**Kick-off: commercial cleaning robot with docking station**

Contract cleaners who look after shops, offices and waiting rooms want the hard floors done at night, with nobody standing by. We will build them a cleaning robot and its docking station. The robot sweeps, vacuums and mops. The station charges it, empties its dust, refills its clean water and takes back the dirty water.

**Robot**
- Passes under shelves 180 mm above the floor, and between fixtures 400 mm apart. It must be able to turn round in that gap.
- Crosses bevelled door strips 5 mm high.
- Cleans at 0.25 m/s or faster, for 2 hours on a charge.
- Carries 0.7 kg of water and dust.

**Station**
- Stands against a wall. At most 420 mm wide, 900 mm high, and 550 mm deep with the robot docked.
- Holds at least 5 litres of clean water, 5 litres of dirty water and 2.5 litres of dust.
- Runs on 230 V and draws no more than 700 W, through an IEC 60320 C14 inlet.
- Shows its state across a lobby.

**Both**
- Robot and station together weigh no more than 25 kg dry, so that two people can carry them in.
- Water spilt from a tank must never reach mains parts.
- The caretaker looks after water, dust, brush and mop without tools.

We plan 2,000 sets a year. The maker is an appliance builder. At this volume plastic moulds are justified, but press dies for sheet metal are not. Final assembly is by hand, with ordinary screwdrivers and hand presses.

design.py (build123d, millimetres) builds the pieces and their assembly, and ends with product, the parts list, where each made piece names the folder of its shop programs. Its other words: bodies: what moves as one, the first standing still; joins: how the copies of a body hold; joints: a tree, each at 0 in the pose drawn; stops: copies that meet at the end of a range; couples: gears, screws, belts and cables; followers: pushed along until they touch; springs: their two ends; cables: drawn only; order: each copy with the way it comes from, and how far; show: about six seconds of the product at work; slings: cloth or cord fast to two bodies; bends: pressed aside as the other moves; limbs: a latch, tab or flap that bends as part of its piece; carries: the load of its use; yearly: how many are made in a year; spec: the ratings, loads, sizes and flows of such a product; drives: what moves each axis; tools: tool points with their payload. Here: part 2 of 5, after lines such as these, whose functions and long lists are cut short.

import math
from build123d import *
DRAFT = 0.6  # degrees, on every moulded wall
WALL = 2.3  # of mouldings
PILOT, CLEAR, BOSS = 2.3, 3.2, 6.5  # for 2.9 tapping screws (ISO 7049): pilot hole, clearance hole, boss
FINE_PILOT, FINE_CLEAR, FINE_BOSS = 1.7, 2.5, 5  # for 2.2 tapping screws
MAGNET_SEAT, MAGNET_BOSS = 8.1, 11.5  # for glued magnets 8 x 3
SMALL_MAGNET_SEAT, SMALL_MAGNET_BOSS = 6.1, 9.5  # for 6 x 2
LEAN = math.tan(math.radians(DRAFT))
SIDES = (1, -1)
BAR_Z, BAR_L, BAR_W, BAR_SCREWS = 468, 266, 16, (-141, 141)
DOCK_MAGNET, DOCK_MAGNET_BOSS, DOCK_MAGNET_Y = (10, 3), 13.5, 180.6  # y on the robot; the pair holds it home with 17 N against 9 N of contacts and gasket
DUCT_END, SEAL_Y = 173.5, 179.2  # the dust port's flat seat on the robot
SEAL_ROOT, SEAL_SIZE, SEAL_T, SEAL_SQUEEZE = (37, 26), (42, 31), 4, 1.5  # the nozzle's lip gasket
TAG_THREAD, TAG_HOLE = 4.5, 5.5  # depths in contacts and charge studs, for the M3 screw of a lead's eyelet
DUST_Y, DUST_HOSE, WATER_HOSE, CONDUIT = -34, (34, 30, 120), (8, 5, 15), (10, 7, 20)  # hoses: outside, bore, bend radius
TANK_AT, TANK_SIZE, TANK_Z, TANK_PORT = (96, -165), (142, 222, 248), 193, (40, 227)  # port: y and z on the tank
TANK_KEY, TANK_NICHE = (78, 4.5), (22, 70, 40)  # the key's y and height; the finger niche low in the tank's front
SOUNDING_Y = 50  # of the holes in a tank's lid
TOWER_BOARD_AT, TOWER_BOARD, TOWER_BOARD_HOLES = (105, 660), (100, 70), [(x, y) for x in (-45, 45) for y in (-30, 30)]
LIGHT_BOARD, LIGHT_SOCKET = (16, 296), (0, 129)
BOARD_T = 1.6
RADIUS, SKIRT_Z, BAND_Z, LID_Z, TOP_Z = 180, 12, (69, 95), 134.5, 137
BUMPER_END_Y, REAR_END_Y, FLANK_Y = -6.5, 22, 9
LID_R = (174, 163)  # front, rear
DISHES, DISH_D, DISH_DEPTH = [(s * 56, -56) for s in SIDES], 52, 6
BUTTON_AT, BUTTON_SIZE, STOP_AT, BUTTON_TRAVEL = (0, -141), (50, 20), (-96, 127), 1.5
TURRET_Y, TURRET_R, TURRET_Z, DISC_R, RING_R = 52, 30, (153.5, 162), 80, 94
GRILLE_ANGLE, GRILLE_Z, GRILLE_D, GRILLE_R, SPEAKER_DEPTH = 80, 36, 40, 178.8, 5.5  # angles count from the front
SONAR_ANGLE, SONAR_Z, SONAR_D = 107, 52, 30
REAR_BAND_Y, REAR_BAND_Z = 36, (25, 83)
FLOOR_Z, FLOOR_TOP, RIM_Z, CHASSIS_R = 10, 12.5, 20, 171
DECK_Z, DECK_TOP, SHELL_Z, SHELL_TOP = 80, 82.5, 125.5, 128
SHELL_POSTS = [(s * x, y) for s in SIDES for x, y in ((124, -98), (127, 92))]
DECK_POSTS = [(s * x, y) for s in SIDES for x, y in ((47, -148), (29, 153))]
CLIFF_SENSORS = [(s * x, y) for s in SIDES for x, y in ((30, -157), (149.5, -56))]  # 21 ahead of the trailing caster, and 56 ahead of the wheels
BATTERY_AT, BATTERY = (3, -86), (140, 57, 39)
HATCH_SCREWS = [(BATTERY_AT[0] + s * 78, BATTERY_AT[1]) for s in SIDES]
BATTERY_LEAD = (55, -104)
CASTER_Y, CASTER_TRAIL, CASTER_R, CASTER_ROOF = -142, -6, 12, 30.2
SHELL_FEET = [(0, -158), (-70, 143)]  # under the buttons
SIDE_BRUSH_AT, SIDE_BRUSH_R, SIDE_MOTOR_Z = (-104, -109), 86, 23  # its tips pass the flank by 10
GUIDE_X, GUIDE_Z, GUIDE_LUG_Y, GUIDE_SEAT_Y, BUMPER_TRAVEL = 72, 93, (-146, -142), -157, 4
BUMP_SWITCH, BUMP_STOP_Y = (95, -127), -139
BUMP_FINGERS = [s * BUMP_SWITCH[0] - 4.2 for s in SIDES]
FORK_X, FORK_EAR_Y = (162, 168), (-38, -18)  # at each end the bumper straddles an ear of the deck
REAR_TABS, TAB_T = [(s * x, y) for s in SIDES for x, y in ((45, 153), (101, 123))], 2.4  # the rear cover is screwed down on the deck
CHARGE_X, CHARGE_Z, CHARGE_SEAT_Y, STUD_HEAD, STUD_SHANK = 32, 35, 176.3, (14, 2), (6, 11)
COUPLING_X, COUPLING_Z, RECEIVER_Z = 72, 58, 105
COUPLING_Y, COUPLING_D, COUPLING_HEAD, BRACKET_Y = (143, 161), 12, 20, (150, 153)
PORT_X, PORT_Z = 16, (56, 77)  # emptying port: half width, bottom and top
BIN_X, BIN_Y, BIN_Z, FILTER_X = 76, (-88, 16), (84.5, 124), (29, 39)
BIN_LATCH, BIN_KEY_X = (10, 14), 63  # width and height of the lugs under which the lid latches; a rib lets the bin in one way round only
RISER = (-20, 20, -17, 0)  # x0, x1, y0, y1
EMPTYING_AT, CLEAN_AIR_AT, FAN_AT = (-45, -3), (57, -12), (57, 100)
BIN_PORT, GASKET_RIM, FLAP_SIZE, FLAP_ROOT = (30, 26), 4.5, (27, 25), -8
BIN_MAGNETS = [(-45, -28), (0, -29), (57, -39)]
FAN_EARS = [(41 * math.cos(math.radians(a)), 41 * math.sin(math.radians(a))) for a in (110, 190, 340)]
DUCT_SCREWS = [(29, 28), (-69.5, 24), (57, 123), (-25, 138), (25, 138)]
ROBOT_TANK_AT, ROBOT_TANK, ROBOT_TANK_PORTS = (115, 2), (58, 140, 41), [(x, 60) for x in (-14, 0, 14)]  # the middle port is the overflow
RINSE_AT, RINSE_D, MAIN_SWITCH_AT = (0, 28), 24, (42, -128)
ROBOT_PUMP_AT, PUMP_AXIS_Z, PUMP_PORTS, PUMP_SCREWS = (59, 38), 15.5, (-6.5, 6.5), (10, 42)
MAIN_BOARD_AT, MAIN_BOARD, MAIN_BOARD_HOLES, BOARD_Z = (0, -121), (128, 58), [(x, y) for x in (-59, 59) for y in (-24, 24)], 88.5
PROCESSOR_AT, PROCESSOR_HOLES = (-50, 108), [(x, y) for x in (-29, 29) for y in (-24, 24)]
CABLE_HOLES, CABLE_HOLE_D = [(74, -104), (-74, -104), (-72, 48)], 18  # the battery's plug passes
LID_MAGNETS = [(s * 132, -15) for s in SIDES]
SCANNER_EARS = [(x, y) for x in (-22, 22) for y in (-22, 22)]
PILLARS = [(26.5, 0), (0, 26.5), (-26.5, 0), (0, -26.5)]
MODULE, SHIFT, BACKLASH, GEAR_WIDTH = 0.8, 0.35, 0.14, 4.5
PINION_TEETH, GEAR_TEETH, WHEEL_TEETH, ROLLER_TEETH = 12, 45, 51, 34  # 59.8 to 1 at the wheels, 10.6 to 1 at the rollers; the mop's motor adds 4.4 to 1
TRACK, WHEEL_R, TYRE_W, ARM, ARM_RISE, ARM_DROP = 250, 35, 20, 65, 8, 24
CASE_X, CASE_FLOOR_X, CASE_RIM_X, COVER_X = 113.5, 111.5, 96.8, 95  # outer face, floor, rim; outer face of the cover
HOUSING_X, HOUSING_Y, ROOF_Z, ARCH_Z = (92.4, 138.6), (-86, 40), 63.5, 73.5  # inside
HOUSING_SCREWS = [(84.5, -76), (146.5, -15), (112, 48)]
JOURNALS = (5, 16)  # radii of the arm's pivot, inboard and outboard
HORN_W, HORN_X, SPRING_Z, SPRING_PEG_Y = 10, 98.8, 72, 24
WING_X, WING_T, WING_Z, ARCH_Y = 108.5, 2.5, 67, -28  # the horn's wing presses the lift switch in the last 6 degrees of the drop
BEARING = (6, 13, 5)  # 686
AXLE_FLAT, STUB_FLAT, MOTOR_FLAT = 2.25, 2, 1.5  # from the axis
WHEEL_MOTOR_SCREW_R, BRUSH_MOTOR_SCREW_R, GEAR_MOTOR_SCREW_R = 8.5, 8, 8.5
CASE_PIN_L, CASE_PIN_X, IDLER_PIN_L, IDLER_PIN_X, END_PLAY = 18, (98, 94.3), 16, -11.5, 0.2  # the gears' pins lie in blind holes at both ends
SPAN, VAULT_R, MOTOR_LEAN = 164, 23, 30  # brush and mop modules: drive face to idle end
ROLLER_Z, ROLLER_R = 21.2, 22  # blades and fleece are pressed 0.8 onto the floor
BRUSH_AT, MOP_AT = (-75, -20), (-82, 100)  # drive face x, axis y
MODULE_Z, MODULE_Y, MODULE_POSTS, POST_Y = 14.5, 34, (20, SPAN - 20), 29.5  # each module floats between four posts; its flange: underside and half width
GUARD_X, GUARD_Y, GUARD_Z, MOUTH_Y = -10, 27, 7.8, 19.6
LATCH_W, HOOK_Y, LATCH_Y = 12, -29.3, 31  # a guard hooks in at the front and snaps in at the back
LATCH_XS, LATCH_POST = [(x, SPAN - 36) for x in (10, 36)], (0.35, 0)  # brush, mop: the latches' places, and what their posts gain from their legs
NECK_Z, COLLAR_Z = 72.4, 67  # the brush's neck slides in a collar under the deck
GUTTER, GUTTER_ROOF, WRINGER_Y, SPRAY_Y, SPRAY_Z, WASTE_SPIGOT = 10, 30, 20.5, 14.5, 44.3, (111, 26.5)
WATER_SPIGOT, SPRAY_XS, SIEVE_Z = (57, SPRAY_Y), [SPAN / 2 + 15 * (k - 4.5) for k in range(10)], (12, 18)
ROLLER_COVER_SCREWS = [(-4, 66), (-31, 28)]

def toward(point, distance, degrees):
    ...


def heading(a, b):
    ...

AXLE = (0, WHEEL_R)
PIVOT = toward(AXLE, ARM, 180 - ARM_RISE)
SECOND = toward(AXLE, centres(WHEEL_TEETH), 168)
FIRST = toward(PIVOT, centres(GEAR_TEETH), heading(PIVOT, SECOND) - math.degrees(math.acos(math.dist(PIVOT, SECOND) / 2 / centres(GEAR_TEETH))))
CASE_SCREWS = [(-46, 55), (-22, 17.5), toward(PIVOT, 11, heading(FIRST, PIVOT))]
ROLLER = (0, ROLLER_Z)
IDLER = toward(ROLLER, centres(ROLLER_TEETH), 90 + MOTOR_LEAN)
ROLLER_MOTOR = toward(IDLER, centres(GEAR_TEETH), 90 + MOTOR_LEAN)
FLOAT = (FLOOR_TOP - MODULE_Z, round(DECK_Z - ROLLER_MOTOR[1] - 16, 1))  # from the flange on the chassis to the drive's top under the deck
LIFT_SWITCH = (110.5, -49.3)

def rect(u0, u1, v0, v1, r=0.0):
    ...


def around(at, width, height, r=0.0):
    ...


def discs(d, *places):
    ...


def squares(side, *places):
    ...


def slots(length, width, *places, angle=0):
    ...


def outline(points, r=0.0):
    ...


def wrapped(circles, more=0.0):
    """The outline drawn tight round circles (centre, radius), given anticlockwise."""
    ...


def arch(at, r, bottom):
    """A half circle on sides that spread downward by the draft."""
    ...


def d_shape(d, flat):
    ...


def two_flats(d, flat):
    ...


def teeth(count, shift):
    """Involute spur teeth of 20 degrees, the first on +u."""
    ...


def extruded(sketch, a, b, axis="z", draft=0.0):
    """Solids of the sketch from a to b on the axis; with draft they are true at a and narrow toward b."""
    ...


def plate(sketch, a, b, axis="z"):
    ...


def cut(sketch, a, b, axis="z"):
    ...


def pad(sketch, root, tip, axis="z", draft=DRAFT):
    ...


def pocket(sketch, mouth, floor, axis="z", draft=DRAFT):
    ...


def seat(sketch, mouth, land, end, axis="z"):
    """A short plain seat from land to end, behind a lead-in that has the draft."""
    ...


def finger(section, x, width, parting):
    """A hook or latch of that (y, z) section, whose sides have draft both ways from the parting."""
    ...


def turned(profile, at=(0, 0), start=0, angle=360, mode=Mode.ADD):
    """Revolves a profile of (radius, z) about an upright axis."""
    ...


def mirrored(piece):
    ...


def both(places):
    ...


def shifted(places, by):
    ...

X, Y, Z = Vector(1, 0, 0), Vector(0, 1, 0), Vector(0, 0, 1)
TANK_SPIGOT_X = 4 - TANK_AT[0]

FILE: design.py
def tower_tank_blank(side):
    """side: which way from the middle its keyway lies."""
    (w, l, h), (deep, wide, high), key = TANK_SIZE, TANK_NICHE, side * TANK_KEY[0]
    foot = w / 2 - h * LEAN
    with BuildPart() as tank:
        pad(around((0, 0), w, l, 22), h, 0, draft=DRAFT)
        plate(around((0, 0), w + 4, l + 4, 24), h - 2.5, h)
        pad(around((0, 0), w + 28, 56, 4), h, h - 14)  # a grip on each side
        for s in SIDES:
            pocket(around((s * (w / 2 + 5.8), 0), 11.8, 51.4, 1.5), h - 14, h - 2.5)
        pocket(around((0, 0), w - 2 * WALL, l - 2 * WALL, 22 - WALL), h, WALL)
        pad(around((0, key), 2 * foot - 2, 5 + 2 * WALL), WALL, TANK_KEY[1] + WALL)  # keyway
        pocket(around((0, key), w, 5), 0, TANK_KEY[1])
        pad(rect(foot - deep - WALL, foot - 0.8, -wide / 2 - WALL, wide / 2 + WALL), WALL, high + WALL)  # the fingers hook behind the wall here, and draw the full tank out upright
        pocket(rect(foot - deep, foot - 1.6, -wide / 2, wide / 2), 0, high)
        pocket(rect(foot - deep / 2, w, -wide / 2, wide / 2), 0, high - 16)
    return tank.part


def tower_tank(side):
    """Holds 6.2 litres below its spigot."""
    with BuildPart() as tank:
        add(tower_tank_blank(side))
        pad(discs(11.05, TANK_PORT), -TANK_SIZE[0] / 2 + 1.5, TANK_SPIGOT_X + 1.5, "x")
        pad(discs(10.5, TANK_PORT), TANK_SPIGOT_X + 1.5, TANK_SPIGOT_X, "x", 25)  # lead-in
        pocket(discs(8, TANK_PORT), TANK_SPIGOT_X, -TANK_SIZE[0] / 2 + 4, "x")
    return tank.part


def make_tower_tank():
    """For waste."""
    return tower_tank(1)


def make_clean_tower_tank():
    return tower_tank(-1)


def make_tower_tank_lid():
    w, l, _ = TANK_SIZE
    with BuildPart() as lid:
        plate(around((0, 0), w + 4, l + 4, 24), 0, 2.2)
        pad(around((0, 0), w - 5.2, l - 5.2, 19.4) - around((0, 0), w - 9, l - 9, 17.5), 0, -8, draft=1)
        for s in SIDES:  # finger pockets, with a grip between them
            pad(around((s * 19, 0), 30, 64, 10), 0, -16, draft=2)
            pocket(around((s * 19, 0), 25.8, 59.8, 8), 2.2, -13.8, draft=2)
        cut(discs(24, *[(0, s * SOUNDING_Y) for s in SIDES]), 0, 2.2)  # the level sensor looks through one, either way round; they vent the tank
    return lid.part


def bare_board(size, holes, d):
    with BuildPart() as board:
        plate(around((0, 0), *size, 2) - discs(d, *holes), 0, BOARD_T)
    return board.part


def make_tower_board():
    return bare_board(TOWER_BOARD, TOWER_BOARD_HOLES, 3.2)


def make_light_board():
    return bare_board(LIGHT_BOARD, [(0, y) for y in BAR_SCREWS], 2.7)


def make_main_board():
    return bare_board(MAIN_BOARD, MAIN_BOARD_HOLES, 3.2)


# ======================================================================== robot: body
def module_sides(near, far, rear, xs, width):
    """Rectangles before and behind a roller, from near to far off its axis."""
    return [rect(x - width / 2, x + width / 2, a, b) for x in xs for a, b in ((-far, -near), (near + rear, far + rear))]


def robot_pump_screws():
    return both([(ROBOT_PUMP_AT[0] - x, ROBOT_PUMP_AT[1]) for x in PUMP_SCREWS])


def side_motor_screws():
    return [toward(SIDE_BRUSH_AT, GEAR_MOTOR_SCREW_R, a) for a in (45, 225)]


def flank_ears(z0, z1, root):
    """Ears with a slot for the tenon of each flank insert."""
    for s in SIDES:
        plate(rect(s * root, s * 177.5, FLANK_Y - 9, FLANK_Y + 9), z0, z1)
        cut(rect(s * 171.4, s * 173.9, FLANK_Y - 5.1, FLANK_Y + 5.1), z0, z1)


def make_chassis():
    (w, l, h), posts, r = BATTERY, SHELL_POSTS + DECK_POSTS, CHASSIS_R
    with BuildPart() as chassis:
        turned([(0, FLOOR_Z), (r - 4, FLOOR_Z), (r - 0.1, 14), (r, RIM_Z), (r - WALL, RIM_Z), (r - WALL - 0.1, 15), (r - 5, FLOOR_TOP), (0, FLOOR_TOP)])
        flank_ears(RIM_Z - WALL, RIM_Z, r - 1.5)
        pad(squares(10, *posts), FLOOR_TOP, DECK_Z)  # hollow posts
        pocket(squares(6.2, *posts), FLOOR_Z, DECK_Z - 10)
        cut(discs(PILOT, *posts), DECK_Z - 10, DECK_Z)
        pad(around(BATTERY_AT, w + 5.8, l + 5.8, 4), FLOOR_TOP, FLOOR_Z + h + 2 + WALL)  # battery bay
        pocket(around(BATTERY_AT, w + 1.4, l + 1.4, 2), FLOOR_Z, FLOOR_Z + h + 2)
        cut(discs(CABLE_HOLE_D, BATTERY_LEAD), FLOOR_Z + h, DECK_Z)
        pad(discs(BOSS, *HATCH_SCREWS), FLOOR_TOP, 19)
        cut(discs(PILOT, *HATCH_SCREWS), FLOOR_Z, 19)
        for s in SIDES:  # the rim is lowered behind the speakers
            turned([(r - 4, RIM_Z - 3), (r + 1, RIM_Z - 3), (r + 1, RIM_Z), (r - 4, RIM_Z)], start=s * GRILLE_ANGLE - 96, angle=12, mode=Mode.SUBTRACT)
        pad(discs(46.6, (0, CASTER_Y)), FLOOR_TOP, CASTER_ROOF + WALL)  # caster dome
        pocket(discs(42, (0, CASTER_Y)), FLOOR_Z, CASTER_ROOF)
        pad(discs(11.5, (0, CASTER_Y)), CASTER_ROOF + WALL, 40)
        pocket(discs(7.35, (0, CASTER_Y)), CASTER_ROOF, 40)
        pad(discs(31, SIDE_BRUSH_AT), FLOOR_TOP, SIDE_MOTOR_Z)  # seat of the side brush motor
        pocket(discs(26.4, SIDE_BRUSH_AT), FLOOR_Z, SIDE_MOTOR_Z - 2.5)
        cut(discs(12.1, SIDE_BRUSH_AT) + discs(2.7, *side_motor_screws()), FLOOR_Z, SIDE_MOTOR_Z)
        pad(discs(16.4, *CLIFF_SENSORS), FLOOR_TOP, 16.5)
        pocket(discs(12, *CLIFF_SENSORS), 16.5, FLOOR_Z)
        for s in SIDES:  # wheel openings, and the saddles under the arms' pivots
            cut(rect(s * 92.7, s * 137.7, -74, 38, 2), FLOOR_Z, FLOOR_TOP)
            for (x0, x1), journal in zip(((90, 92.5), (138.2, 140.8)), JOURNALS):
                pad(rect(s * x0, s * x1, PIVOT[0] - journal + 0.1, PIVOT[0] + journal - 0.1), FLOOR_TOP, PIVOT[1] - journal * 0.65)
                cut(discs(2 * journal + 0.3, PIVOT), s * x0, s * x1, "x")
        for at, rear, latches in zip((BRUSH_AT, MOP_AT), (0, GUTTER), LATCH_XS):
            notches = [around((x, y), LATCH_W + 3, deep) for x in latches for y, deep in ((HOOK_Y, 7), (LATCH_Y + rear + 2, 16))]  # for the hooks, and a finger at each latch
            cut(Location(at) * (rect(GUARD_X - 0.6, SPAN + 0.6, -GUARD_Y - 0.6, GUARD_Y + rear + 0.6) + notches), FLOOR_Z, FLOOR_TOP)
            for post in module_sides(POST_Y, MODULE_Y + 2, rear, MODULE_POSTS, 2.4):
                pad(Location(at) * post, FLOOR_TOP, MODULE_Z + FLOAT[1] + 8)
        cut(discs(WATER_HOSE[0] + 0.2, *both([robot_tank_ports(1)[1]])), FLOOR_Z, FLOOR_TOP)  # the overflows
        cut(discs(CLEAR, *both(HOUSING_SCREWS), *robot_pump_screws()), FLOOR_Z, FLOOR_TOP)
    return chassis.part


def make_battery_hatch():
    """Bevelled, with sunk screws, so that it rides over a door strip."""
    (w, l, _), low = BATTERY, FLOOR_Z - 2.2
    with BuildPart() as hatch:
        pad(around(BATTERY_AT, w + 6, l + 5.6, 4), FLOOR_Z, low, draft=45)
        pad(slots(w + 30, 14, BATTERY_AT), FLOOR_Z, low, draft=45)
        for at in HATCH_SCREWS:
            turned([(0, low), (2.85, low), (CLEAR / 2, low + 1.25), (CLEAR / 2, FLOOR_Z), (0, FLOOR_Z)], at, mode=Mode.SUBTRACT)
    return hatch.part


def make_battery_pad():
    with BuildPart() as foam:
        plate(around((0, 0), 80, 40, 3), 0, 3)
    return foam.part


def robot_tank_ports(s):
    return shifted(ROBOT_TANK_PORTS, (s * ROBOT_TANK_AT[0], ROBOT_TANK_AT[1]))


def switch_pegs(at, z):
    pad(discs(1.95, (at[0] - 3.25, at[1]), (at[0] + 3.25, at[1])), z, z + 3)


def bin_ports():
    return rect(*RISER, 2) + around(EMPTYING_AT, *BIN_PORT, 3) + discs(BIN_PORT[1], CLEAN_AIR_AT)


def neck(more):
    return rect(RISER[0] - more, RISER[1] + more, RISER[2] - more, RISER[3] + more, 2 + more)


def deck_blank():
    with BuildPart() as deck:
        plate((discs(2 * 167) & rect(-150, 150, -166, 170)) + rect(-20, 20, 160, DUCT_END) + rect(-FORK_X[1], FORK_X[1], *FORK_EAR_Y, 2), DECK_Z, DECK_TOP)
        for x in BUMP_FINGERS:  # the bumper stops here before it can crush a switch
            plate(rect(x - 3, x + 3, BUMP_STOP_Y, BUMP_SWITCH[1]), DECK_Z, DECK_TOP)
            cut(rect(x - 5.5, x + 5.5, -160, BUMP_STOP_Y), DECK_Z, DECK_TOP)
        pad(neck(4.7), DECK_Z, COLLAR_Z)
        pocket(neck(2.7), COLLAR_Z, DECK_Z)
        for x, z in both([(COUPLING_X, COUPLING_Z)]):  # brackets for the couplings
            plate(rect(x - 11, x + 11, 135, BRACKET_Y[1]), DECK_Z, DECK_TOP)
            pad(rect(x - 11, x + 11, *BRACKET_Y), DECK_Z, z - 8)
            for edge in (x - 10.1, x + 10.1):
                pad(rect(edge - 0.9, edge + 0.9, 139, BRACKET_Y[0] + 1), DECK_Z, z + 7)
            cut(arch((x, z), COUPLING_D / 2 + 0.05, z - 9), BRACKET_Y[0] - 1, BRACKET_Y[1] + 1, "y")
        pad(discs(BOSS, *REAR_TABS), DECK_Z, DECK_Z - 6)
        cut(discs(PILOT, *REAR_TABS), DECK_TOP, DECK_Z - 6)
        cut(bin_ports() + discs(30.4, FAN_AT) + discs(CABLE_HOLE_D, *CABLE_HOLES) + discs(8.3, *robot_tank_ports(1), *robot_tank_ports(-1)), DECK_Z, DECK_TOP)
        cut(discs(CLEAR, *SHELL_POSTS, *DECK_POSTS, *DUCT_SCREWS), DECK_Z, DECK_TOP)
        for places, top, d, pilot in ((shifted(MAIN_BOARD_HOLES, MAIN_BOARD_AT), BOARD_Z, BOSS, PILOT), (shifted(FAN_EARS, FAN_AT), DECK_TOP + 8, BOSS, PILOT),
                                      (shifted(PROCESSOR_HOLES, PROCESSOR_AT), BOARD_Z, FINE_BOSS, FINE_PILOT)):
            pad(discs(d, *places), DECK_TOP, top)
            cut(discs(pilot, *places), DECK_Z, top)
        for s in SIDES:
            pad(rect(s * GUIDE_X - 7, s * GUIDE_X + 7, *GUIDE_LUG_Y), DECK_TOP, GUIDE_Z + 7)
            switch_pegs((s * BUMP_SWITCH[0], BUMP_SWITCH[1]), DECK_TOP)
            for y in (BIN_Y[0] - 0.9, BIN_Y[1] + 0.9):  # locate the bin
                pad(around((s * 45, y), 24, 1.6), DECK_TOP, DECK_TOP + 4.5)
            pad(around((s * 45, BIN_Y[0] + 4), 12, 2), DECK_TOP, BIN_Z[0])
        pad(discs(MAGNET_BOSS, *BIN_MAGNETS), DECK_TOP, BIN_Z[0])  # three pairs of magnets draw the bin onto its gaskets
        cut(discs(MAGNET_SEAT, *BIN_MAGNETS), BIN_Z[0], BIN_Z[0] - 3)
    return deck.part


def deck_pins():
    """What the slide of the deck's mould forms: the bumper's guide holes, with side play."""
    return extruded(slots(7.5, 6.75, *both([(GUIDE_X, GUIDE_Z)])), GUIDE_LUG_Y[1] + 0.5, -230, "y")


def make_deck():
    with BuildPart() as deck:
        add(deck_blank())
        add(deck_pins(), mode=Mode.SUBTRACT)
    return deck.part


def emptying_channel(more, end):
    x0, x1, slant = EMPTYING_AT[0] - 16 - more, EMPTYING_AT[0] + 16 + more, 0.4 * more
    return outline([(x0, -16 - more), (x1, -16 - more), (x1, 14 - slant), (PORT_X + more, 52 - slant), (PORT_X + more, end), (-PORT_X - more, end), (-PORT_X - more, 66 + slant), (x0, 28 + slant)])


def make_air_duct():
    """Two channels under the deck: from the filter to the fan, and from the bin to the emptying port."""
    fan_way = lambda more: slots(FAN_AT[1] - CLEAN_AIR_AT[1] + 31 + 2 * more, 31 + 2 * more, (FAN_AT[0], (FAN_AT[1] + CLEAN_AIR_AT[1]) / 2), angle=90)
    top = DECK_Z - WALL
    with BuildPart() as duct:
        pad(emptying_channel(WALL, DUCT_END), top, PORT_Z[0] - WALL)
        pad(fan_way(WALL), top, PORT_Z[0] - WALL)
        plate(emptying_channel(3.5, DUCT_END) + fan_way(3.5) + rect(-15, 45, 22, 50) + rect(-30, 30, 133, 143) + rect(-74, -60, 19, 29) + around(DUCT_SCREWS[2], 10, 11), top, DECK_Z)
        pocket(emptying_channel(0, 180), DECK_Z, PORT_Z[0])
        pocket(fan_way(0), DECK_Z, PORT_Z[0])
        pad(discs(BOSS, *DUCT_SCREWS), top, DECK_Z - 8)
        cut(discs(PILOT, *DUCT_SCREWS), DECK_Z, DECK_Z - 8)
    return duct.part


def bin_plan(more):
    return rect(-BIN_X - more, BIN_X + more, BIN_Y[0] - more, BIN_Y[1] + more, 8 + more)


def bin_gasket(width, length):
    """Soft foam, squeezed from 3 to 2."""
    with BuildPart() as gasket:
        plate(around((0, 0), width + 2 * GASKET_RIM, length + 2 * GASKET_RIM, 2 + GASKET_RIM) - around((0, 0), width, length, 2), 0, 3)
    return gasket.part


def make_riser_gasket():
    return bin_gasket(RISER[1] - RISER[0], RISER[3] - RISER[2])


def make_port_gasket():
    return bin_gasket(*BIN_PORT)


def make_bin():
    """Holds 0.35 litres of dust ahead of the filter."""
    (z0, z1), (x0, x1, y0, y1) = BIN_Z, RISER
    with BuildPart() as dust_bin:
        pad(bin_plan(0), z1, z0)
        pad(rect(-BIN_LATCH[0] / 2, BIN_LATCH[0] / 2, BIN_Y[0] - 1.05, BIN_Y[1] + 1.05), z1, z1 - BIN_LATCH[1])  # lugs for the lid's latches
        pad(around((BIN_KEY_X, BIN_Y[1] + 1), 2.4, 4), z1, z0)
        pocket(bin_plan(-2), z1, z0 + 2)
        pad(rect(x0 - 2, x1 + 2, y0 - 2, y1 + 2, 4), z0 + 2, z0 + 24)  # inlet riser
        pocket(rect(*RISER, 2), z0, z0 + 24)
        cut(around(EMPTYING_AT, 20, 14, 3) + discs(BIN_PORT[1], CLEAN_AIR_AT), z0, z0 + 2)
        pad(discs(MAGNET_BOSS, *BIN_MAGNETS), z0 + 2, z0 + 4.5)
        cut(discs(MAGNET_SEAT, *BIN_MAGNETS), z0, z0 + 3)
        for x in (FILTER_X[0] - 1, FILTER_X[1] + 1):  # guides for the filter
            for y in (BIN_Y[0] + 4.2, BIN_Y[1] - 4.2):
                pad(around((x, y), 1.9, 5.4), z0 + 2, z1 - 6)
    return dust_bin.part


def make_bin_lid():
    """Two loop latches snap under the bin's lugs, so that the grip carries the bin."""
    z, (wide, high) = BIN_Z[1], BIN_LATCH
    bar = z - high - 0.1
    with BuildPart() as lid:
        plate(bin_plan(0), z, z + 2)
        pad(bin_plan(-2.15) - bin_plan(-3.8) - rect(FILTER_X[0] - 0.3, FILTER_X[1] + 0.3, -100, 100), z, z - 4)
        pad(around((0, -40), 2.4, 50, 1), z + 2, LID_Z - 0.1)  # grip; the robot's lid holds it down
        for y, way in zip(BIN_Y, (-1, 1)):
            loop = [(-0.5, z), (0.1, z), (0.25, bar - 1.5), (1.2, bar - 3.5), (1.75, bar - 3.5), (1.9, z), (1.85, z + 2), (-0.5, z + 2)]
            finger([(y + way * u, v) for u, v in loop], 0, wide + 7, z)
            pocket(rect(-wide / 2 - 0.4, wide / 2 + 0.4, y - way * 0.3, y + way * 4), z + 2, bar)
    return lid.part


def make_bin_flap():
    """Glued along its front edge: the robot's blower draws it shut, the tower's suction bends it open."""
    with BuildPart() as flap:
        plate(around((0, 0), *FLAP_SIZE, 3), 0, 1)
    return flap.part


def make_robot_tank():
    """Holds 0.24 litres below its standpipe, which vents it and leads an overflow out under the robot."""
    (w, l, h), overflow = ROBOT_TANK, ROBOT_TANK_PORTS[1]
    with BuildPart() as tank:
        pad(around((0, 0), w, l, 8), h, 0)
        pocket(around((0, 0), w - 4, l - 4, 6), h, 2)
        pad(discs(8.6, overflow), 2, h - 5)
        pocket(discs(5.4, overflow), h - 5, 2)
        pad(discs(8, *ROBOT_TANK_PORTS), 0, -2.5)
        pad(discs(5.3, *ROBOT_TANK_PORTS), -2.5, -11)
        cut(discs(3, *ROBOT_TANK_PORTS), 2, -11)
    return tank.part


def make_robot_tank_lid():
    w, l, _ = ROBOT_TANK
    with BuildPart() as lid:
        plate(around((0, 0), w, l, 8), 0, 2)
        pad(around((0, 0), w - 4.2, l - 4.2, 5.9) - around((0, 0), w - 7.2, l - 7.2, 4.4), 0, -2.5)
        pad(discs(RINSE_D + 4, RINSE_AT), 2, SHELL_TOP - DECK_TOP - ROBOT_TANK[2])  # rinsing neck
        pocket(discs(RINSE_D, RINSE_AT), SHELL_TOP - DECK_TOP - ROBOT_TANK[2], 0)
    return lid.part


def make_top_shell():
    ears, pillars = shifted(SCANNER_EARS, (0, TURRET_Y)), shifted(PILLARS, (0, TURRET_Y))
    with BuildPart() as shell:
        plate(discs(2 * 166.5), SHELL_Z, SHELL_TOP)
        flank_ears(SHELL_Z, SHELL_TOP, 164)
        pad(squares(11.2, *SHELL_POSTS), SHELL_Z, DECK_TOP)  # screw wells
        pocket(squares(7.4, *SHELL_POSTS), SHELL_TOP, DECK_TOP + 2.5)
        cut(discs(CLEAR, *SHELL_POSTS), DECK_TOP, DECK_TOP + 2.5)
        pad(discs(11.2, *SHELL_FEET), SHELL_Z, DECK_TOP)
        pocket(discs(7.4, *SHELL_FEET), SHELL_TOP, DECK_TOP + 2.5)
        cut(bin_plan(0.3) + discs(45.6, (0, TURRET_Y)) + discs(7.1, BUTTON_AT, STOP_AT) + discs(FINE_CLEAR, *pillars), SHELL_Z, SHELL_TOP)
        cut(discs(RINSE_D + 4.8, *both(shifted([RINSE_AT], ROBOT_TANK_AT))) + around(MAIN_SWITCH_AT, 19.2, 13), SHELL_Z, SHELL_TOP)
        cut(rect(-BIN_LATCH[0] / 2 - 4.2, BIN_LATCH[0] / 2 + 4.2, BIN_Y[0] - 2.5, BIN_Y[1] + 2.5) + around((BIN_KEY_X, BIN_Y[1]), 3.4, 7), SHELL_Z, SHELL_TOP)
        pad(discs(BOSS, *ears), SHELL_Z, SHELL_Z - 6)
        cut(discs(PILOT, *ears), SHELL_TOP, SHELL_Z - 6)
        pad(discs(SMALL_MAGNET_BOSS, *LID_MAGNETS), SHELL_TOP, SHELL_TOP + 3.2)
        cut(discs(SMALL_MAGNET_SEAT, *LID_MAGNETS), SHELL_TOP + 3.2, SHELL_TOP + 1.2)
    return shell.part


def make_lid():
    (front, rear), r = LID_R, DISH_D / 2
    with BuildPart() as lid:
        turned([(0, LID_Z), (rear - 2.3, LID_Z), (rear - 2.2, SHELL_TOP), (rear - 0.1, SHELL_TOP), (rear, LID_Z), (rear - 1, TOP_Z), (0, TOP_Z)])
        turned([(150, LID_Z), (front, LID_Z), (front - 0.3, LID_Z + 0.6), (front - 2.6, TOP_Z), (150, TOP_Z)], start=180, angle=180)
        for at in DISHES:  # finger dishes
            turned([(0, TOP_Z - DISH_DEPTH - WALL), (r - 2, TOP_Z - DISH_DEPTH - WALL), (r + 1.2, LID_Z), (0, LID_Z)], at)
            turned([(0, TOP_Z - DISH_DEPTH), (r - 3.5, TOP_Z - DISH_DEPTH), (r - 1, TOP_Z - 1), (r + 1, TOP_Z), (0, TOP_Z)], at, mode=Mode.SUBTRACT)
        turned([(RING_R - 0.6, TOP_Z), (RING_R, TOP_Z - 0.5), (RING_R + 0.6, TOP_Z)], (0, TURRET_Y), mode=Mode.SUBTRACT)
        cut(discs(2 * TURRET_R + 5, (0, TURRET_Y)) + slots(BUTTON_SIZE[0] + 1, BUTTON_SIZE[1] + 1, BUTTON_AT), LID_Z, TOP_Z)
        pocket(discs(14, STOP_AT), SHELL_TOP, TOP_Z)
        pad(discs(SMALL_MAGNET_BOSS, *LID_MAGNETS), LID_Z, SHELL_TOP + 3.2)
        cut(discs(SMALL_MAGNET_SEAT, *LID_MAGNETS), SHELL_TOP + 3.2, SHELL_TOP + 5.2)
    return lid.part


def make_turret_disc():
    r = TURRET_R
    with BuildPart() as disc:
        turned([(r + 0.6, -2.4), (r + 2.35, -2.4), (r + 2.45, 1.8), (DISC_R - 6, 1.8), (DISC_R - 4, 0), (DISC_R, 0), (DISC_R, 1), (DISC_R - 5, 4),
                (r + 2.4, 4), (r + 2.2, 8), (r + 0.4, 8)])
    return disc.part


def make_turret_cap():
    (z0, z1), r = TURRET_Z, TURRET_R
    with BuildPart() as cap:
        turned([(r - 2, z0), (r, z0), (r, z0 + 1.4), (r - 0.7, z1 - 1), (r - 1.7, z1), (0, z1), (0, z1 - 2), (r - 2.4, z1 - 2)])
        pad(squares(4.7, *PILLARS), z1 - 2, SHELL_TOP)
        pocket(discs(FINE_PILOT + 0.1, *PILLARS), SHELL_TOP, SHELL_TOP + 8)
    return cap.part


def push_cap(plan, inside):
    """A cap for the 4 mm plunger of a push switch; z = 0 is the plunger's top."""
    with BuildPart() as cap:
        pad(plan, -4.5, 1.5)
        pocket(inside, -4.5, 0)
        pad(discs(6.2), 0, -3)
        cut(discs(3.94), 0, -3)
    return cap.part


def make_start_button():
    return push_cap(slots(*BUTTON_SIZE), slots(BUTTON_SIZE[0] - 3, BUTTON_SIZE[1] - 3))


def make_stop_button():
    return push_cap(discs(11.4), discs(8.8))


def moulded_bumper():
    r, (b0, b1), inner = RADIUS, BAND_Z, RADIUS - 3
    guides = both([(GUIDE_X, GUIDE_Z)])
    with BuildPart() as bumper:
        pad(discs(10, *guides), -170, GUIDE_SEAT_Y, "y")  # guide posts and spring seats
        pad(discs(6.5, *guides), GUIDE_SEAT_Y, GUIDE_LUG_Y[1] - 0.1, "y")
        for x in BUMP_FINGERS:  # fingers for the switches, each over a stop that meets the deck
            pad(rect(x - 1.2, x + 1.2, DECK_TOP + 0.8, DECK_TOP + 5), -160, BUMP_SWITCH[1] - 10.1, "y")
            pad(rect(x - 3, x + 3, DECK_Z, DECK_TOP + 0.1) + rect(x - 1.2, x + 1.2, DECK_Z, DECK_TOP + 2), -160, BUMP_STOP_Y - BUMPER_TRAVEL, "y")
        for s in SIDES:  # forks far behind the posts keep a low hit from cocking it
            pad(rect(s * FORK_X[0], s * r, DECK_Z - 2.7, DECK_TOP + 2.7), -76, FORK_EAR_Y[1], "y")
            gap = extruded(rect(s * 150, s * r, DECK_Z + 0.2, DECK_TOP - 0.2), -76, FORK_EAR_Y[1], "y", -DRAFT)[0]
            add(gap & Solid.make_cylinder(inner - 0.5, TOP_Z), mode=Mode.SUBTRACT)
        pad(around((0, 17), 10, 2.4), -180, -CHASSIS_R - BUMPER_TRAVEL, "y")  # stop
        Cylinder(inner + 1, 400, mode=Mode.INTERSECT)
        turned([(inner, SKIRT_Z + 1.2), (r, SKIRT_Z), (r, b0), (r - 0.6, b0 + 0.25), (r - 0.6, b1 - 0.25), (r + 0.6, b1 + 0.25), (r + 0.6, 128.5),
                (LID_R[0] + 0.4, LID_Z - 0.3), (LID_R[0] - 1.4, 132.5), (inner, 128)], start=180, angle=180)
        cut(rect(-200, 200, BUMPER_END_Y, 1), 0, TOP_Z)
        pocket(rect(-200, 200, b0 + 1, b1 - 1) - rect(-170, 170, 0, 200), BUMPER_END_Y, BUMPER_END_Y - 7, "y", 2)  # side windows
        cut(discs(PILOT, *guides), GUIDE_LUG_Y[1], -160, "y")
    return bumper.part


def radial(s, angle):
    return Vector(s * math.sin(math.radians(angle)), -math.cos(math.radians(angle)), 0)


def on_flanks(angle, z, r):
    """A place on each flank, its z pointing outward."""
    return [Plane(radial(s, angle) * r + Z * z, x_dir=Z, z_dir=radial(s, angle)).location for s in SIDES]


def make_bumper():
    with BuildPart() as bumper:
        add(moulded_bumper())
        with Locations(*on_flanks(GRILLE_ANGLE, GRILLE_Z, RADIUS)):
            Cylinder(GRILLE_D / 2, 16, mode=Mode.SUBTRACT)
    return bumper.part


def make_grille():
    with BuildPart() as grille:
        plate(discs(GRILLE_D - 0.3), 0, -2.2)
        pad(discs(30.2) - discs(26.6), -2.2, -SPEAKER_DEPTH)  # speaker seat
        cut(discs(1.4, *[toward((0, 0), 3 * ring, 60 * k / ring) for ring in (1, 2, 3, 4) for k in range(6 * ring)]), 0, -2.2)
    return grille.part


def make_flank_insert():
    """The left one, about its own middle line."""
    with BuildPart() as insert:
        plate(rect(-19, 19, RIM_Z, SHELL_Z) + rect(-5, 5, RIM_Z - WALL, SHELL_TOP), 171.5, 173.8, "x")
        pad(rect(-1.2, 1.2, RIM_Z + 1, SHELL_Z - 1), 173.8, 178.5, "x")
        cut(rect(-8, -3, 72, 94, 1) + rect(3, 8, 72, 94, 1), 171.5, 173.8, "x")
    return insert.part

def rear_cover_blank():
    r, (b0, b1), inner = RADIUS, REAR_BAND_Z, RADIUS - 3.2
    studs, couplings, receiver, magnet = both([(CHARGE_X, CHARGE_Z)]), both([(COUPLING_X, COUPLING_Z)]), (0, RECEIVER_Z), (0, CHARGE_Z)
    with BuildPart() as cover:
        for x, y in REAR_TABS:  # tabs, bosses and all openings at the back
            pad(rect(x - 7.5, x + 7.5, DECK_TOP - 0.22, DECK_TOP + 11) - rect(x - 5, x + 5, DECK_TOP + TAB_T + 32 * LEAN, DECK_TOP + 12), y + 32, y - 5, "y")
        pad(discs(10.4, *studs), r, 168, "y")
        pad(discs(14.4, receiver), r, 171, "y")
        pad(discs(DOCK_MAGNET_BOSS, magnet), r, DOCK_MAGNET_Y - DOCK_MAGNET[1] - 2, "y")
        pad(rect(-PORT_X - 3.3, PORT_X + 3.3, PORT_Z[0] - 2.6, DECK_Z + 2, 2), r, DUCT_END + 0.1, "y")  # a collar meets the duct's end
        Cylinder(inner + 1, 400, mode=Mode.INTERSECT)
        turned([(inner, SKIRT_Z + 0.8), (r - 1, SKIRT_Z), (r - 1, b0 - 0.6), (r + 0.6, b0), (r + 0.6, b1), (r - 1, b1 + 0.6), (r - 1, 128.5), (r + 0.3, 129), (r + 0.3, 134.6),
                (r - 1, 136), (167, TOP_Z + 0.1), (167, 134.8), (inner, 132.6)], angle=180)
        cut(rect(-200, 200, -1, REAR_END_Y), 0, 140)
        pocket(around((0, sum(PORT_Z) / 2), SEAL_SIZE[0] + 6, SEAL_SIZE[1] + 3), r + 1, SEAL_Y, "y")  # flat seat for the nozzle's gasket
        pocket(rect(-PORT_X - 0.3, PORT_X + 0.3, *PORT_Z, 2), r + 1, 172, "y")
        pocket(slots(34, 2.8, *[(72, z) for z in (102, 107, 112, 117, 122)]), r, 145, "y")  # exhaust
        pocket(discs(14.6, *studs), r + 1, CHARGE_SEAT_Y, "y")
        cut(discs(5.96, *studs), r, 167, "y")
        cut(discs(DOCK_MAGNET[0] + 0.1, magnet), r + 1, DOCK_MAGNET_Y - DOCK_MAGNET[1], "y")
        pocket(discs(COUPLING_HEAD + 1.2, *couplings), 172, 152, "y")
        pocket(discs(10.1, receiver), r, 170, "y")
    return cover.part


def flank_reliefs():
    """What the two slides of the rear cover's mould form: the ends of the raised band."""
    return [extruded(rect(s * 170, s * 250, REAR_END_Y - 2, REAR_BAND_Y) - discs(2 * RADIUS - 2), REAR_BAND_Z[0] - 3, REAR_BAND_Z[1] + 3)[0] for s in SIDES]


def moulded_rear_cover():
    with BuildPart() as cover:
        add(rear_cover_blank())
        add(flank_reliefs(), mode=Mode.SUBTRACT)
    return cover.part


def make_rear_cover():
    with BuildPart() as cover:
        add(moulded_rear_cover())
        with Locations(*on_flanks(SONAR_ANGLE, SONAR_Z, RADIUS)):
            Cylinder(SONAR_D / 2, 16, mode=Mode.SUBTRACT)
        cut(discs(CLEAR, *REAR_TABS), DECK_Z, DECK_TOP + 4)
    return cover.part


def make_charge_stud():
    (head, high), (shank, length) = STUD_HEAD, STUD_SHANK
    with BuildPart() as stud:
        plate(discs(head), 0, high)
        plate(discs(shank), 0, -length)
        ends = stud.edges().filter_by(GeomType.CIRCLE).sort_by(Axis.Z)
        chamfer([ends[0], ends[-1]], 0.5)
        cut(discs(3), -length, TAG_THREAD - length)  # M3
        cut(discs(2.5), -length, TAG_HOLE - length)
    return stud.part


# ======================================================================== robot: wheel modules, all
def make_pinion():
    with BuildPart() as pinion:
        plate(teeth(PINION_TEETH, SHIFT), 0, GEAR_WIDTH)
        cut(discs(2.21), 0, GEAR_WIDTH)  # pressed on the motor's knurled 2.3 shaft
    return pinion.part


def make_mop_pinion():
    """Its hub stops at the end of the gear motor's flat."""
    with BuildPart() as pinion:
        plate(teeth(PINION_TEETH, SHIFT), 0, GEAR_WIDTH)
        pad(discs(7.6), 0, -3.5)
        cut(d_shape(3.92, MOTOR_FLAT), -3.5, GEAR_WIDTH)
    return pinion.part


def make_cluster_gear():
    with BuildPart() as gear:
        plate(teeth(GEAR_TEETH, -SHIFT), 0, 3.5)
        plate(teeth(PINION_TEETH, SHIFT), 3.5, 9)
        turned([(5.5, 0), (5.8, 1.2), (14.2, 1.2), (14.5, 0)], mode=Mode.SUBTRACT)
        cut(discs(3.1), 0, 9)
    return gear.part


def output_gear(count, d, flat, hub_l):
    rim, hub = MODULE * count / 2 - 3.4, d / 2 + 2.3
    with BuildPart() as gear:
        plate(teeth(count, -SHIFT), 0, GEAR_WIDTH)
        turned([(hub, GEAR_WIDTH), (hub + 0.2, WALL), (rim - 0.2, WALL), (rim, GEAR_WIDTH)], mode=Mode.SUBTRACT)
        if hub_l > GEAR_WIDTH:
            pad(discs(2 * hub - 0.4), GEAR_WIDTH, hub_l)
        cut(two_flats(d - 0.08, flat), 0, hub_l)
    return gear.part


def make_wheel_gear():
    return output_gear(WHEEL_TEETH, AXLE_D, AXLE_FLAT, AXLE_GEAR)


def make_roller_gear():
    return output_gear(ROLLER_TEETH, BEARING[0], STUB_FLAT, GEAR_WIDTH)


AXLE_D, AXLE_X, AXLE_GEAR, AXLE_COLLAR, AXLE_WHEEL, AXLE_L, AXLE_THREAD = 8, 97.3, 6, 14.2, 27.7, 34.9, 7


def mill_flats(flat, start, end):
    cut(around((0, 0), 20, 20) - around((0, 0), 2 * flat, 22), start, end)


def make_wheel_axle():
    r, big = BEARING[0] / 2, AXLE_D / 2
    with BuildPart() as axle:
        turned([(0, 0), (big - 0.4, 0), (big, 0.4), (big, AXLE_COLLAR), (r, AXLE_COLLAR), (r, AXLE_L - 0.4), (r - 0.4, AXLE_L), (0, AXLE_L)])
        mill_flats(AXLE_FLAT, 0, AXLE_GEAR)
        mill_flats(AXLE_FLAT, AXLE_WHEEL, AXLE_L)
        cut(discs(3), AXLE_L - AXLE_THREAD, AXLE_L)  # M3
        cut(discs(2.5), AXLE_L - AXLE_THREAD - 2, AXLE_L)
    return axle.part


def case_plan(more):
    return wrapped([(AXLE, 21.9), (SECOND, 19.5), (PIVOT, 15.9), (FIRST, 19.5)], more)


def motor_screws(at, gear, radius):
    return [toward(at, radius, heading(at, gear) + a) for a in (90, -90)]


def make_left_gear_case():
    """The swinging arm: it pivots about its motor."""
    y, (_, outer) = PIVOT[0], JOURNALS
    with BuildPart() as case:
        pad(case_plan(2), CASE_RIM_X, CASE_X, "x")
        pad(rect(y - HORN_W / 2, y + HORN_W / 2, PIVOT[1], SPRING_Z + 4.5, 2), CASE_RIM_X, CASE_RIM_X + 4, "x")  # horn for the spring
        pad(rect(y - HORN_W / 2, y - HORN_W / 2 + WING_T, WING_Z, SPRING_Z + 2.5), CASE_RIM_X, WING_X, "x")
        pad(around((SECOND[0], ROOF_Z - 5), 8, 10, 1), CASE_RIM_X, CASE_RIM_X + 8, "x")  # upper stop
        pocket(case_plan(0), CASE_RIM_X, CASE_FLOOR_X, "x")
        cut(discs(3, (y + 1, SPRING_Z)), CASE_RIM_X, CASE_RIM_X + 4, "x")
        pad(discs(2 * outer + 2.8, PIVOT), CASE_X, 137.8, "x")  # motor sleeve and outer journal
        pad(discs(2 * outer, PIVOT), 137.8, 141.5, "x")
        pocket(discs(28.6, PIVOT), 141.5, CASE_X, "x")
        cut(discs(10.1, PIVOT) + discs(2.7, *motor_screws(PIVOT, FIRST, WHEEL_MOTOR_SCREW_R)), CASE_FLOOR_X, CASE_X, "x")
        pad(discs(18, AXLE), CASE_X, AXLE_X + AXLE_WHEEL, "x")  # two seats for 686 bearings
        cut(discs(11, AXLE), CASE_FLOOR_X, 125, "x")
        for x in (CASE_FLOOR_X, AXLE_X + AXLE_WHEEL - BEARING[2]):
            cut(discs(BEARING[1] - 0.03, AXLE), x, x + BEARING[2], "x")
        for at, x in ((FIRST, 110.7), (SECOND, 106.2)):
            pad(discs(6.6, at), CASE_FLOOR_X, x, "x")
        pad(discs(7, FIRST), CASE_X, 117.8, "x")
        for at, x in zip((FIRST, SECOND), CASE_PIN_X):
            cut(discs(2.97, at), 106, x + CASE_PIN_L + END_PLAY, "x")
        pad(discs(FINE_BOSS, *CASE_SCREWS), CASE_FLOOR_X, CASE_RIM_X, "x")
        seat(discs(FINE_PILOT, *CASE_SCREWS), CASE_X, CASE_RIM_X + 5, CASE_RIM_X, "x")
    return case.part


def make_right_gear_case():
    return mirrored(make_left_gear_case())


def make_left_case_cover():
    with BuildPart() as cover:
        plate(case_plan(2), COVER_X, CASE_RIM_X, "x")
        pad(discs(6.6, FIRST), CASE_RIM_X, 101.3, "x")
        pad(discs(13.5, PIVOT), COVER_X, 93.1, "x")  # inner journal
        pad(discs(2 * JOURNALS[0], PIVOT), 93.1, 89.8, "x")
        pocket(discs(6, PIVOT), CASE_RIM_X, 91.8, "x")
        pad(discs(6.6, SECOND), COVER_X, 93.1, "x")
        for at, x in zip((FIRST, SECOND), CASE_PIN_X):
            cut(discs(3.05, at), x - END_PLAY, 102, "x")
        cut(discs(FINE_CLEAR, *CASE_SCREWS), COVER_X, CASE_RIM_X, "x")
    return cover.part


def make_right_case_cover():
    return mirrored(make_left_case_cover())


def make_left_wheel_housing():
    (x0, x1), (y0, y1), t = HOUSING_X, HOUSING_Y, 2.2
    roof, drop, front = ROOF_Z + WALL, math.radians(ARM_DROP), PIVOT[0] - HORN_W / 2 - 0.5
    slot_end = PIVOT[0] + HORN_W / 2 / math.cos(drop) + (roof - PIVOT[1]) * math.tan(drop)  # the lower stop
    with BuildPart() as housing:
        plate(rect(80.5, 92, -80, -72, 3) + rect(139, 150.5, -19, -11, 3) + rect(108, 116, 41, 52, 3), FLOOR_TOP, FLOOR_TOP + WALL)
        pad(rect(x0 - t, x1 + t, y0 - t, y1 + t, 4), FLOOR_TOP, ARCH_Z + WALL)
        pocket(outline([(80, -95), (150, -95), (150, ARCH_Y), (111, ARCH_Y), (111, 50), (80, 50)]), ARCH_Z + WALL, roof)
        pocket(rect(x0, x1, y0, y1, 2), FLOOR_TOP, ROOF_Z)
        pocket(rect(113.3, x1 - 0.8, ARCH_Y + 2.4, y1 - 0.8, 2), ROOF_Z, ARCH_Z)
        for x, journal in zip(HOUSING_X, JOURNALS):
            cut(arch(PIVOT, journal + 0.15, FLOOR_TOP - 1), x - 3, x + 3, "x")
        cut(rect(HORN_X - 2.6, HORN_X + 2.6, front, slot_end) + rect(HORN_X, WING_X + 0.6, front, front + WING_T + 1), ROOF_Z, roof)
        pad(discs(4.3, (HORN_X, SPRING_PEG_Y)), roof, DECK_Z - 0.5)  # the spring's peg, and a rib that backs it up to the hook
        pad(rect(HORN_X - 1.1, HORN_X + 1.1, SPRING_PEG_Y, SPRING_PEG_Y + 15), roof, SPRING_Z - 0.7)
        switch_pegs(LIFT_SWITCH, roof)
        pad(discs(BOSS, *HOUSING_SCREWS), FLOOR_TOP + WALL, 22)
        cut(discs(PILOT, *HOUSING_SCREWS), FLOOR_TOP, 22)
    return housing.part


def make_right_wheel_housing():
    return mirrored(make_left_wheel_housing())


WHEEL_X = (TRACK - TYRE_W) / 2


def make_wheel():
    """Its z points outward from the inboard rim; the rim overhangs the bearing boss against hair."""
    nose, web = AXLE_X + AXLE_WHEEL - WHEEL_X, AXLE_X + AXLE_L - WHEEL_X
    with BuildPart() as wheel:
        turned([(27.9, 0), (31.5, 0), (31.5, 1.5), (30.15, 1.5), (29.95, web + WALL), (0, web + WALL), (0, nose), (4, nose), (4.1, nose + 1), (5.6, nose + 1), (5.7, web), (27.7, web)])
        for a in range(0, 360, 60):
            pad(Location((0, 0), a) * rect(5, 28.5, -0.8, 0.8), web, nose + 1.5)
            cut(wrapped([(toward((0, 0), 12, a + 30), 2), (toward((0, 0), 20, a + 30), 5.5)]), web, web + WALL)
        seat(two_flats(BEARING[0] + 0.05, AXLE_FLAT + 0.03), nose, web - 3, web)
        cut(discs(3.3), web, web + WALL)
    return wheel.part


def make_tyre():
    middle = (1.5 + TYRE_W) / 2
    with BuildPart() as tyre:
        turned([(30.19, 1.5), (WHEEL_R - 1, 1.5), (WHEEL_R, 2.5), (WHEEL_R, TYRE_W - 1), (WHEEL_R - 1, TYRE_W), (29.98, TYRE_W)])  # bonded to the rim
        for first, z0, z1 in ((5, 0, middle - 1), (15, middle + 1, TYRE_W)):  # staggered tread
            with Locations(*[Location((0, 0), a) for a in range(first, 360, 20)]):
                cut(rect(WHEEL_R - 2.2, WHEEL_R + 1, -1.8, 1.8), z0, z1)
    return tyre.part


def caster_fork_blank():
    with BuildPart() as fork:
        turned([(0, 26.5), (17, 26.5), (17, 29), (5.5, 29), (5.4, CASTER_ROOF), (3.55, CASTER_ROOF), (3.43, 40.3), (0, 40.3)])
        cut(discs(PILOT), 26.5, 40.3)
        for s in SIDES:
            pad(rect(s * 7.7, s * 10.6, CASTER_TRAIL - 6, CASTER_TRAIL + 6, 1), 26.5, CASTER_R - 4)
    return fork.part


def caster_pin_hole():
    return extruded(discs(2.92, (CASTER_TRAIL, CASTER_R)), -11.5, 60, "x")[0]


def make_caster_fork():
    with BuildPart() as fork:
        add(caster_fork_blank())
        add(caster_pin_hole(), mode=Mode.SUBTRACT)
    return fork.part


def make_caster_roller():
    half = [(1.66, 7.5), (3.6, 7.5), (3.75, 1.1), (9.3, 1.1), (9.5, 7), (11, 7), (11.7, 4.5), (11.98, 1.2)]
    with BuildPart() as roller:
        turned(half + [(CASTER_R, 0)] + [(r, -z) for r, z in half[::-1]] + [(1.58, 0)])
    return roller.part


SIDE_BRUSH_SOLE = [(0, 7), (12, 7), (30, 3.2), (SIDE_BRUSH_R, -0.5)]  # radius, z; the floor bends the fingers' tips up
SIDE_GROOVE = (8, 9.2, 3.2)  # in the side motor's shaft, for the bead in the brush's hub: start, end, diameter


def make_side_brush():
    """Both tufts lie on one side, so that it can be parked under the body."""
    fingers = [Location((0, 0), a) * Location((0, 1.8 * k), 4 * k) * rect(0, SIDE_BRUSH_R + 2, -0.8, 0.8) for a in (45, 135) for k in (-1, 0, 1)]
    top = SIDE_MOTOR_Z - 5
    with BuildPart() as brush:
        turned(SIDE_BRUSH_SOLE + [(SIDE_BRUSH_R, 1), (30, 5.4), (12, 9.5), (4.6, 9.5), (4.5, top), (0, top)])
        cut(discs(2 * SIDE_BRUSH_R + 2) - discs(24) - fingers, -1, 10)
        low, high = SIDE_MOTOR_Z - SIDE_GROOVE[1] + 0.1, SIDE_MOTOR_Z - SIDE_GROOVE[0] - 0.1
        for d, z0, z1 in ((3.92, SIDE_MOTOR_Z - 12, low), (SIDE_GROOVE[2] + 0.1, low, high), (3.92, high, top)):  # the narrow part is the bead that snaps in
            cut(d_shape(d, MOTOR_FLAT), z0, z1)
        cut(discs(1.5), 0, top)  # lets the air out
    return brush.part


# ======================================================================== robot: brush and mop modules, all
# x runs from the drive face, y from the roller's axis
def drive_wall(more):
    """The drive end's outline, as (y, z), about the motor and the cluster gear."""
    top = ROLLER_MOTOR[1] + 16 + more
    with BuildSketch() as wall:
        add(outline([(-37.4 - more, MODULE_Z - more), (17 + more, MODULE_Z - more), (16.2 + more, top), (-36.6 - more, top)]))
        fillet(wall.vertices().group_by(Axis.Y)[-1], 15 + more)
    return wall.sketch


def vault(section, x0, x1):
    """The section from x0 to x1, with ends that lean in by the draft."""
    return extruded(section, x0 - 1, x1 + 1, "x")[0] & extruded(rect(x0, x1, -60, 60), MODULE_Z, 90, draft=DRAFT)[0]


def spray_channel(more):
    return around((SPAN / 2, SPRAY_Y), SPRAY_XS[-1] - SPRAY_XS[0] + 5 + 2 * more, 5 + 2 * more, 1 + more)


def roller_housing_blank(mop):
    rear, inner, low, top = GUTTER * mop, VAULT_R, MODULE_Z, MODULE_Z + WALL
    own, wall = Location((-BRUSH_AT[0], -BRUSH_AT[1])), VAULT_R + WALL + 0.2
    with BuildPart() as housing:
        plate(rect(0, SPAN, -MODULE_Y, MODULE_Y + rear, 6), low, top)
        for cheeks in module_sides(inner + 1, MODULE_Y, rear, MODULE_POSTS, 7.4):  # forks round the chassis' posts
            pad(cheeks, top, low + 8)
        for notch in module_sides(POST_Y - 0.3, MODULE_Y + 1, rear, MODULE_POSTS, 3):
            pocket(notch, low + 8, low)
        for x in LATCH_XS[mop]:  # windows for the guard's hooks and latches
            a, b = x - LATCH_W / 2 - 0.3, x + LATCH_W / 2 + 0.3
            cut(rect(a, b, HOOK_Y - 0.2, -wall) + rect(a, b, wall + rear, LATCH_Y + rear + 0.1), low, top)
        add(vault(arch(ROLLER, inner + WALL, low), -5, SPAN))
        add(vault(drive_wall(0), -5, 3))
        cut(rect(-10, 0, -60, 60), 0, 90)
        if mop:
            pad(rect(5, SPAN - 5, 10, inner + rear + WALL, 3), low, GUTTER_ROOF + WALL)  # over the gutter
            pad(spray_channel(1.8), 36, SPRAY_Z)
            add(extruded(spray_channel(0), SPRAY_Z, 36, draft=DRAFT)[0] - vault(arch(ROLLER, inner + WALL, low), 0, SPAN), mode=Mode.SUBTRACT)
            pad(discs(5.3, WASTE_SPIGOT), GUTTER_ROOF, 42)
        else:
            pad(own * neck(2.7), 20, NECK_Z)
        add(vault(arch(ROLLER, inner, low), 2.8, SPAN - 2.8), mode=Mode.SUBTRACT)
        if mop:
            pocket(rect(5 + WALL, SPAN - 5 - WALL, 10, inner + rear, 1), low, GUTTER_ROOF)
            pad(discs(5.6, WASTE_SPIGOT), GUTTER_ROOF, FLOOR_Z + 1.5)  # pickup pipe
            for mouth in (FLOOR_Z, 43):
                pocket(discs(2.8, WASTE_SPIGOT), GUTTER_ROOF, mouth, draft=-DRAFT)
            cut(discs(1, *[(x, SPRAY_Y) for x in SPRAY_XS]), 34, SPRAY_Z)  # ten jets wet the whole fleece ahead of the wringer
        else:
            pocket(own * neck(0.5), 20, NECK_Z)
        for a, b in ((1.6, 6.7), (SPAN - 6.7, SPAN - 1.6)):  # three ribs seat each 686 bearing, open below
            pad(rect(a, b, 5.8, 8.6) + rect(a, b, -5.8, -8.6), 44, low)
            pad(rect(a, b, -1, 1), 45, ROLLER_Z)
        pad(rect(1.6, 6.2, IDLER[0] - 3, IDLER[0] + 2.2), 43.1, IDLER[1] - 3.2)  # takes the idler's pin
        add(vault(arch(ROLLER, BEARING[1] / 2, low), 1.2, SPAN - 1.2), mode=Mode.SUBTRACT)
        cut(arch(ROLLER, 5.2, low), -1, 2, "x")
    return housing.part


def roller_motor_screws(mop):
    return motor_screws(ROLLER_MOTOR, IDLER, GEAR_MOTOR_SCREW_R if mop else BRUSH_MOTOR_SCREW_R)


def drive_pins(mop):
    """What the two slides of a roller housing's mould form: the holes in the drive face, and the motor's seat."""
    pilot, can = (12.1, 22.4) if mop else (10.1, 28.2)
    holes = discs(pilot, ROLLER_MOTOR) + discs(2.7, *roller_motor_screws(mop)) + discs(FINE_CLEAR, *ROLLER_COVER_SCREWS)
    return extruded(holes, 0, 3.2, "x") + extruded(discs(2.95, IDLER), 0, IDLER_PIN_X + IDLER_PIN_L + END_PLAY, "x"), extruded(discs(can, ROLLER_MOTOR), 2, SPAN + 40, "x")


def roller_housing(mop):
    with BuildPart() as housing:
        add(roller_housing_blank(mop))
        add(sum(drive_pins(mop), []), mode=Mode.SUBTRACT)
    return housing.part


def make_brush_housing():
    return roller_housing(False)


def make_mop_housing():
    return roller_housing(True)


def make_spray_cap():
    """Welded on the mop housing's channel by ultrasound."""
    with BuildPart() as cap:
        plate(spray_channel(1.7), SPRAY_Z, SPRAY_Z + 2)
        pad(discs(5.3, WATER_SPIGOT), SPRAY_Z + 2, SPRAY_Z + 11)
        pocket(discs(3.1, WATER_SPIGOT), SPRAY_Z, SPRAY_Z + 11)
    return cap.part


def make_roller_gear_cover():
    with BuildPart() as cover:
        pad(drive_wall(0), 0, -12.5, "x")
        pocket(drive_wall(-1.8), 0, -10.7, "x")
        pocket(rect(-15, 15, 5, MODULE_Z + 3.5), 0, -7.5, "x")  # the roller's gear drops out here
        pad(discs(6.6, IDLER), -10.7, -9.7, "x")
        pad(discs(6.6, IDLER), -12.5, -13.2, "x")
        cut(discs(3.05, IDLER), -9, IDLER_PIN_X - END_PLAY, "x")
        pad(discs(FINE_BOSS, *ROLLER_COVER_SCREWS), -10.7, 0, "x")
        pocket(discs(FINE_PILOT + 0.1, *ROLLER_COVER_SCREWS), 0, -10.7, "x")
    return cover.part
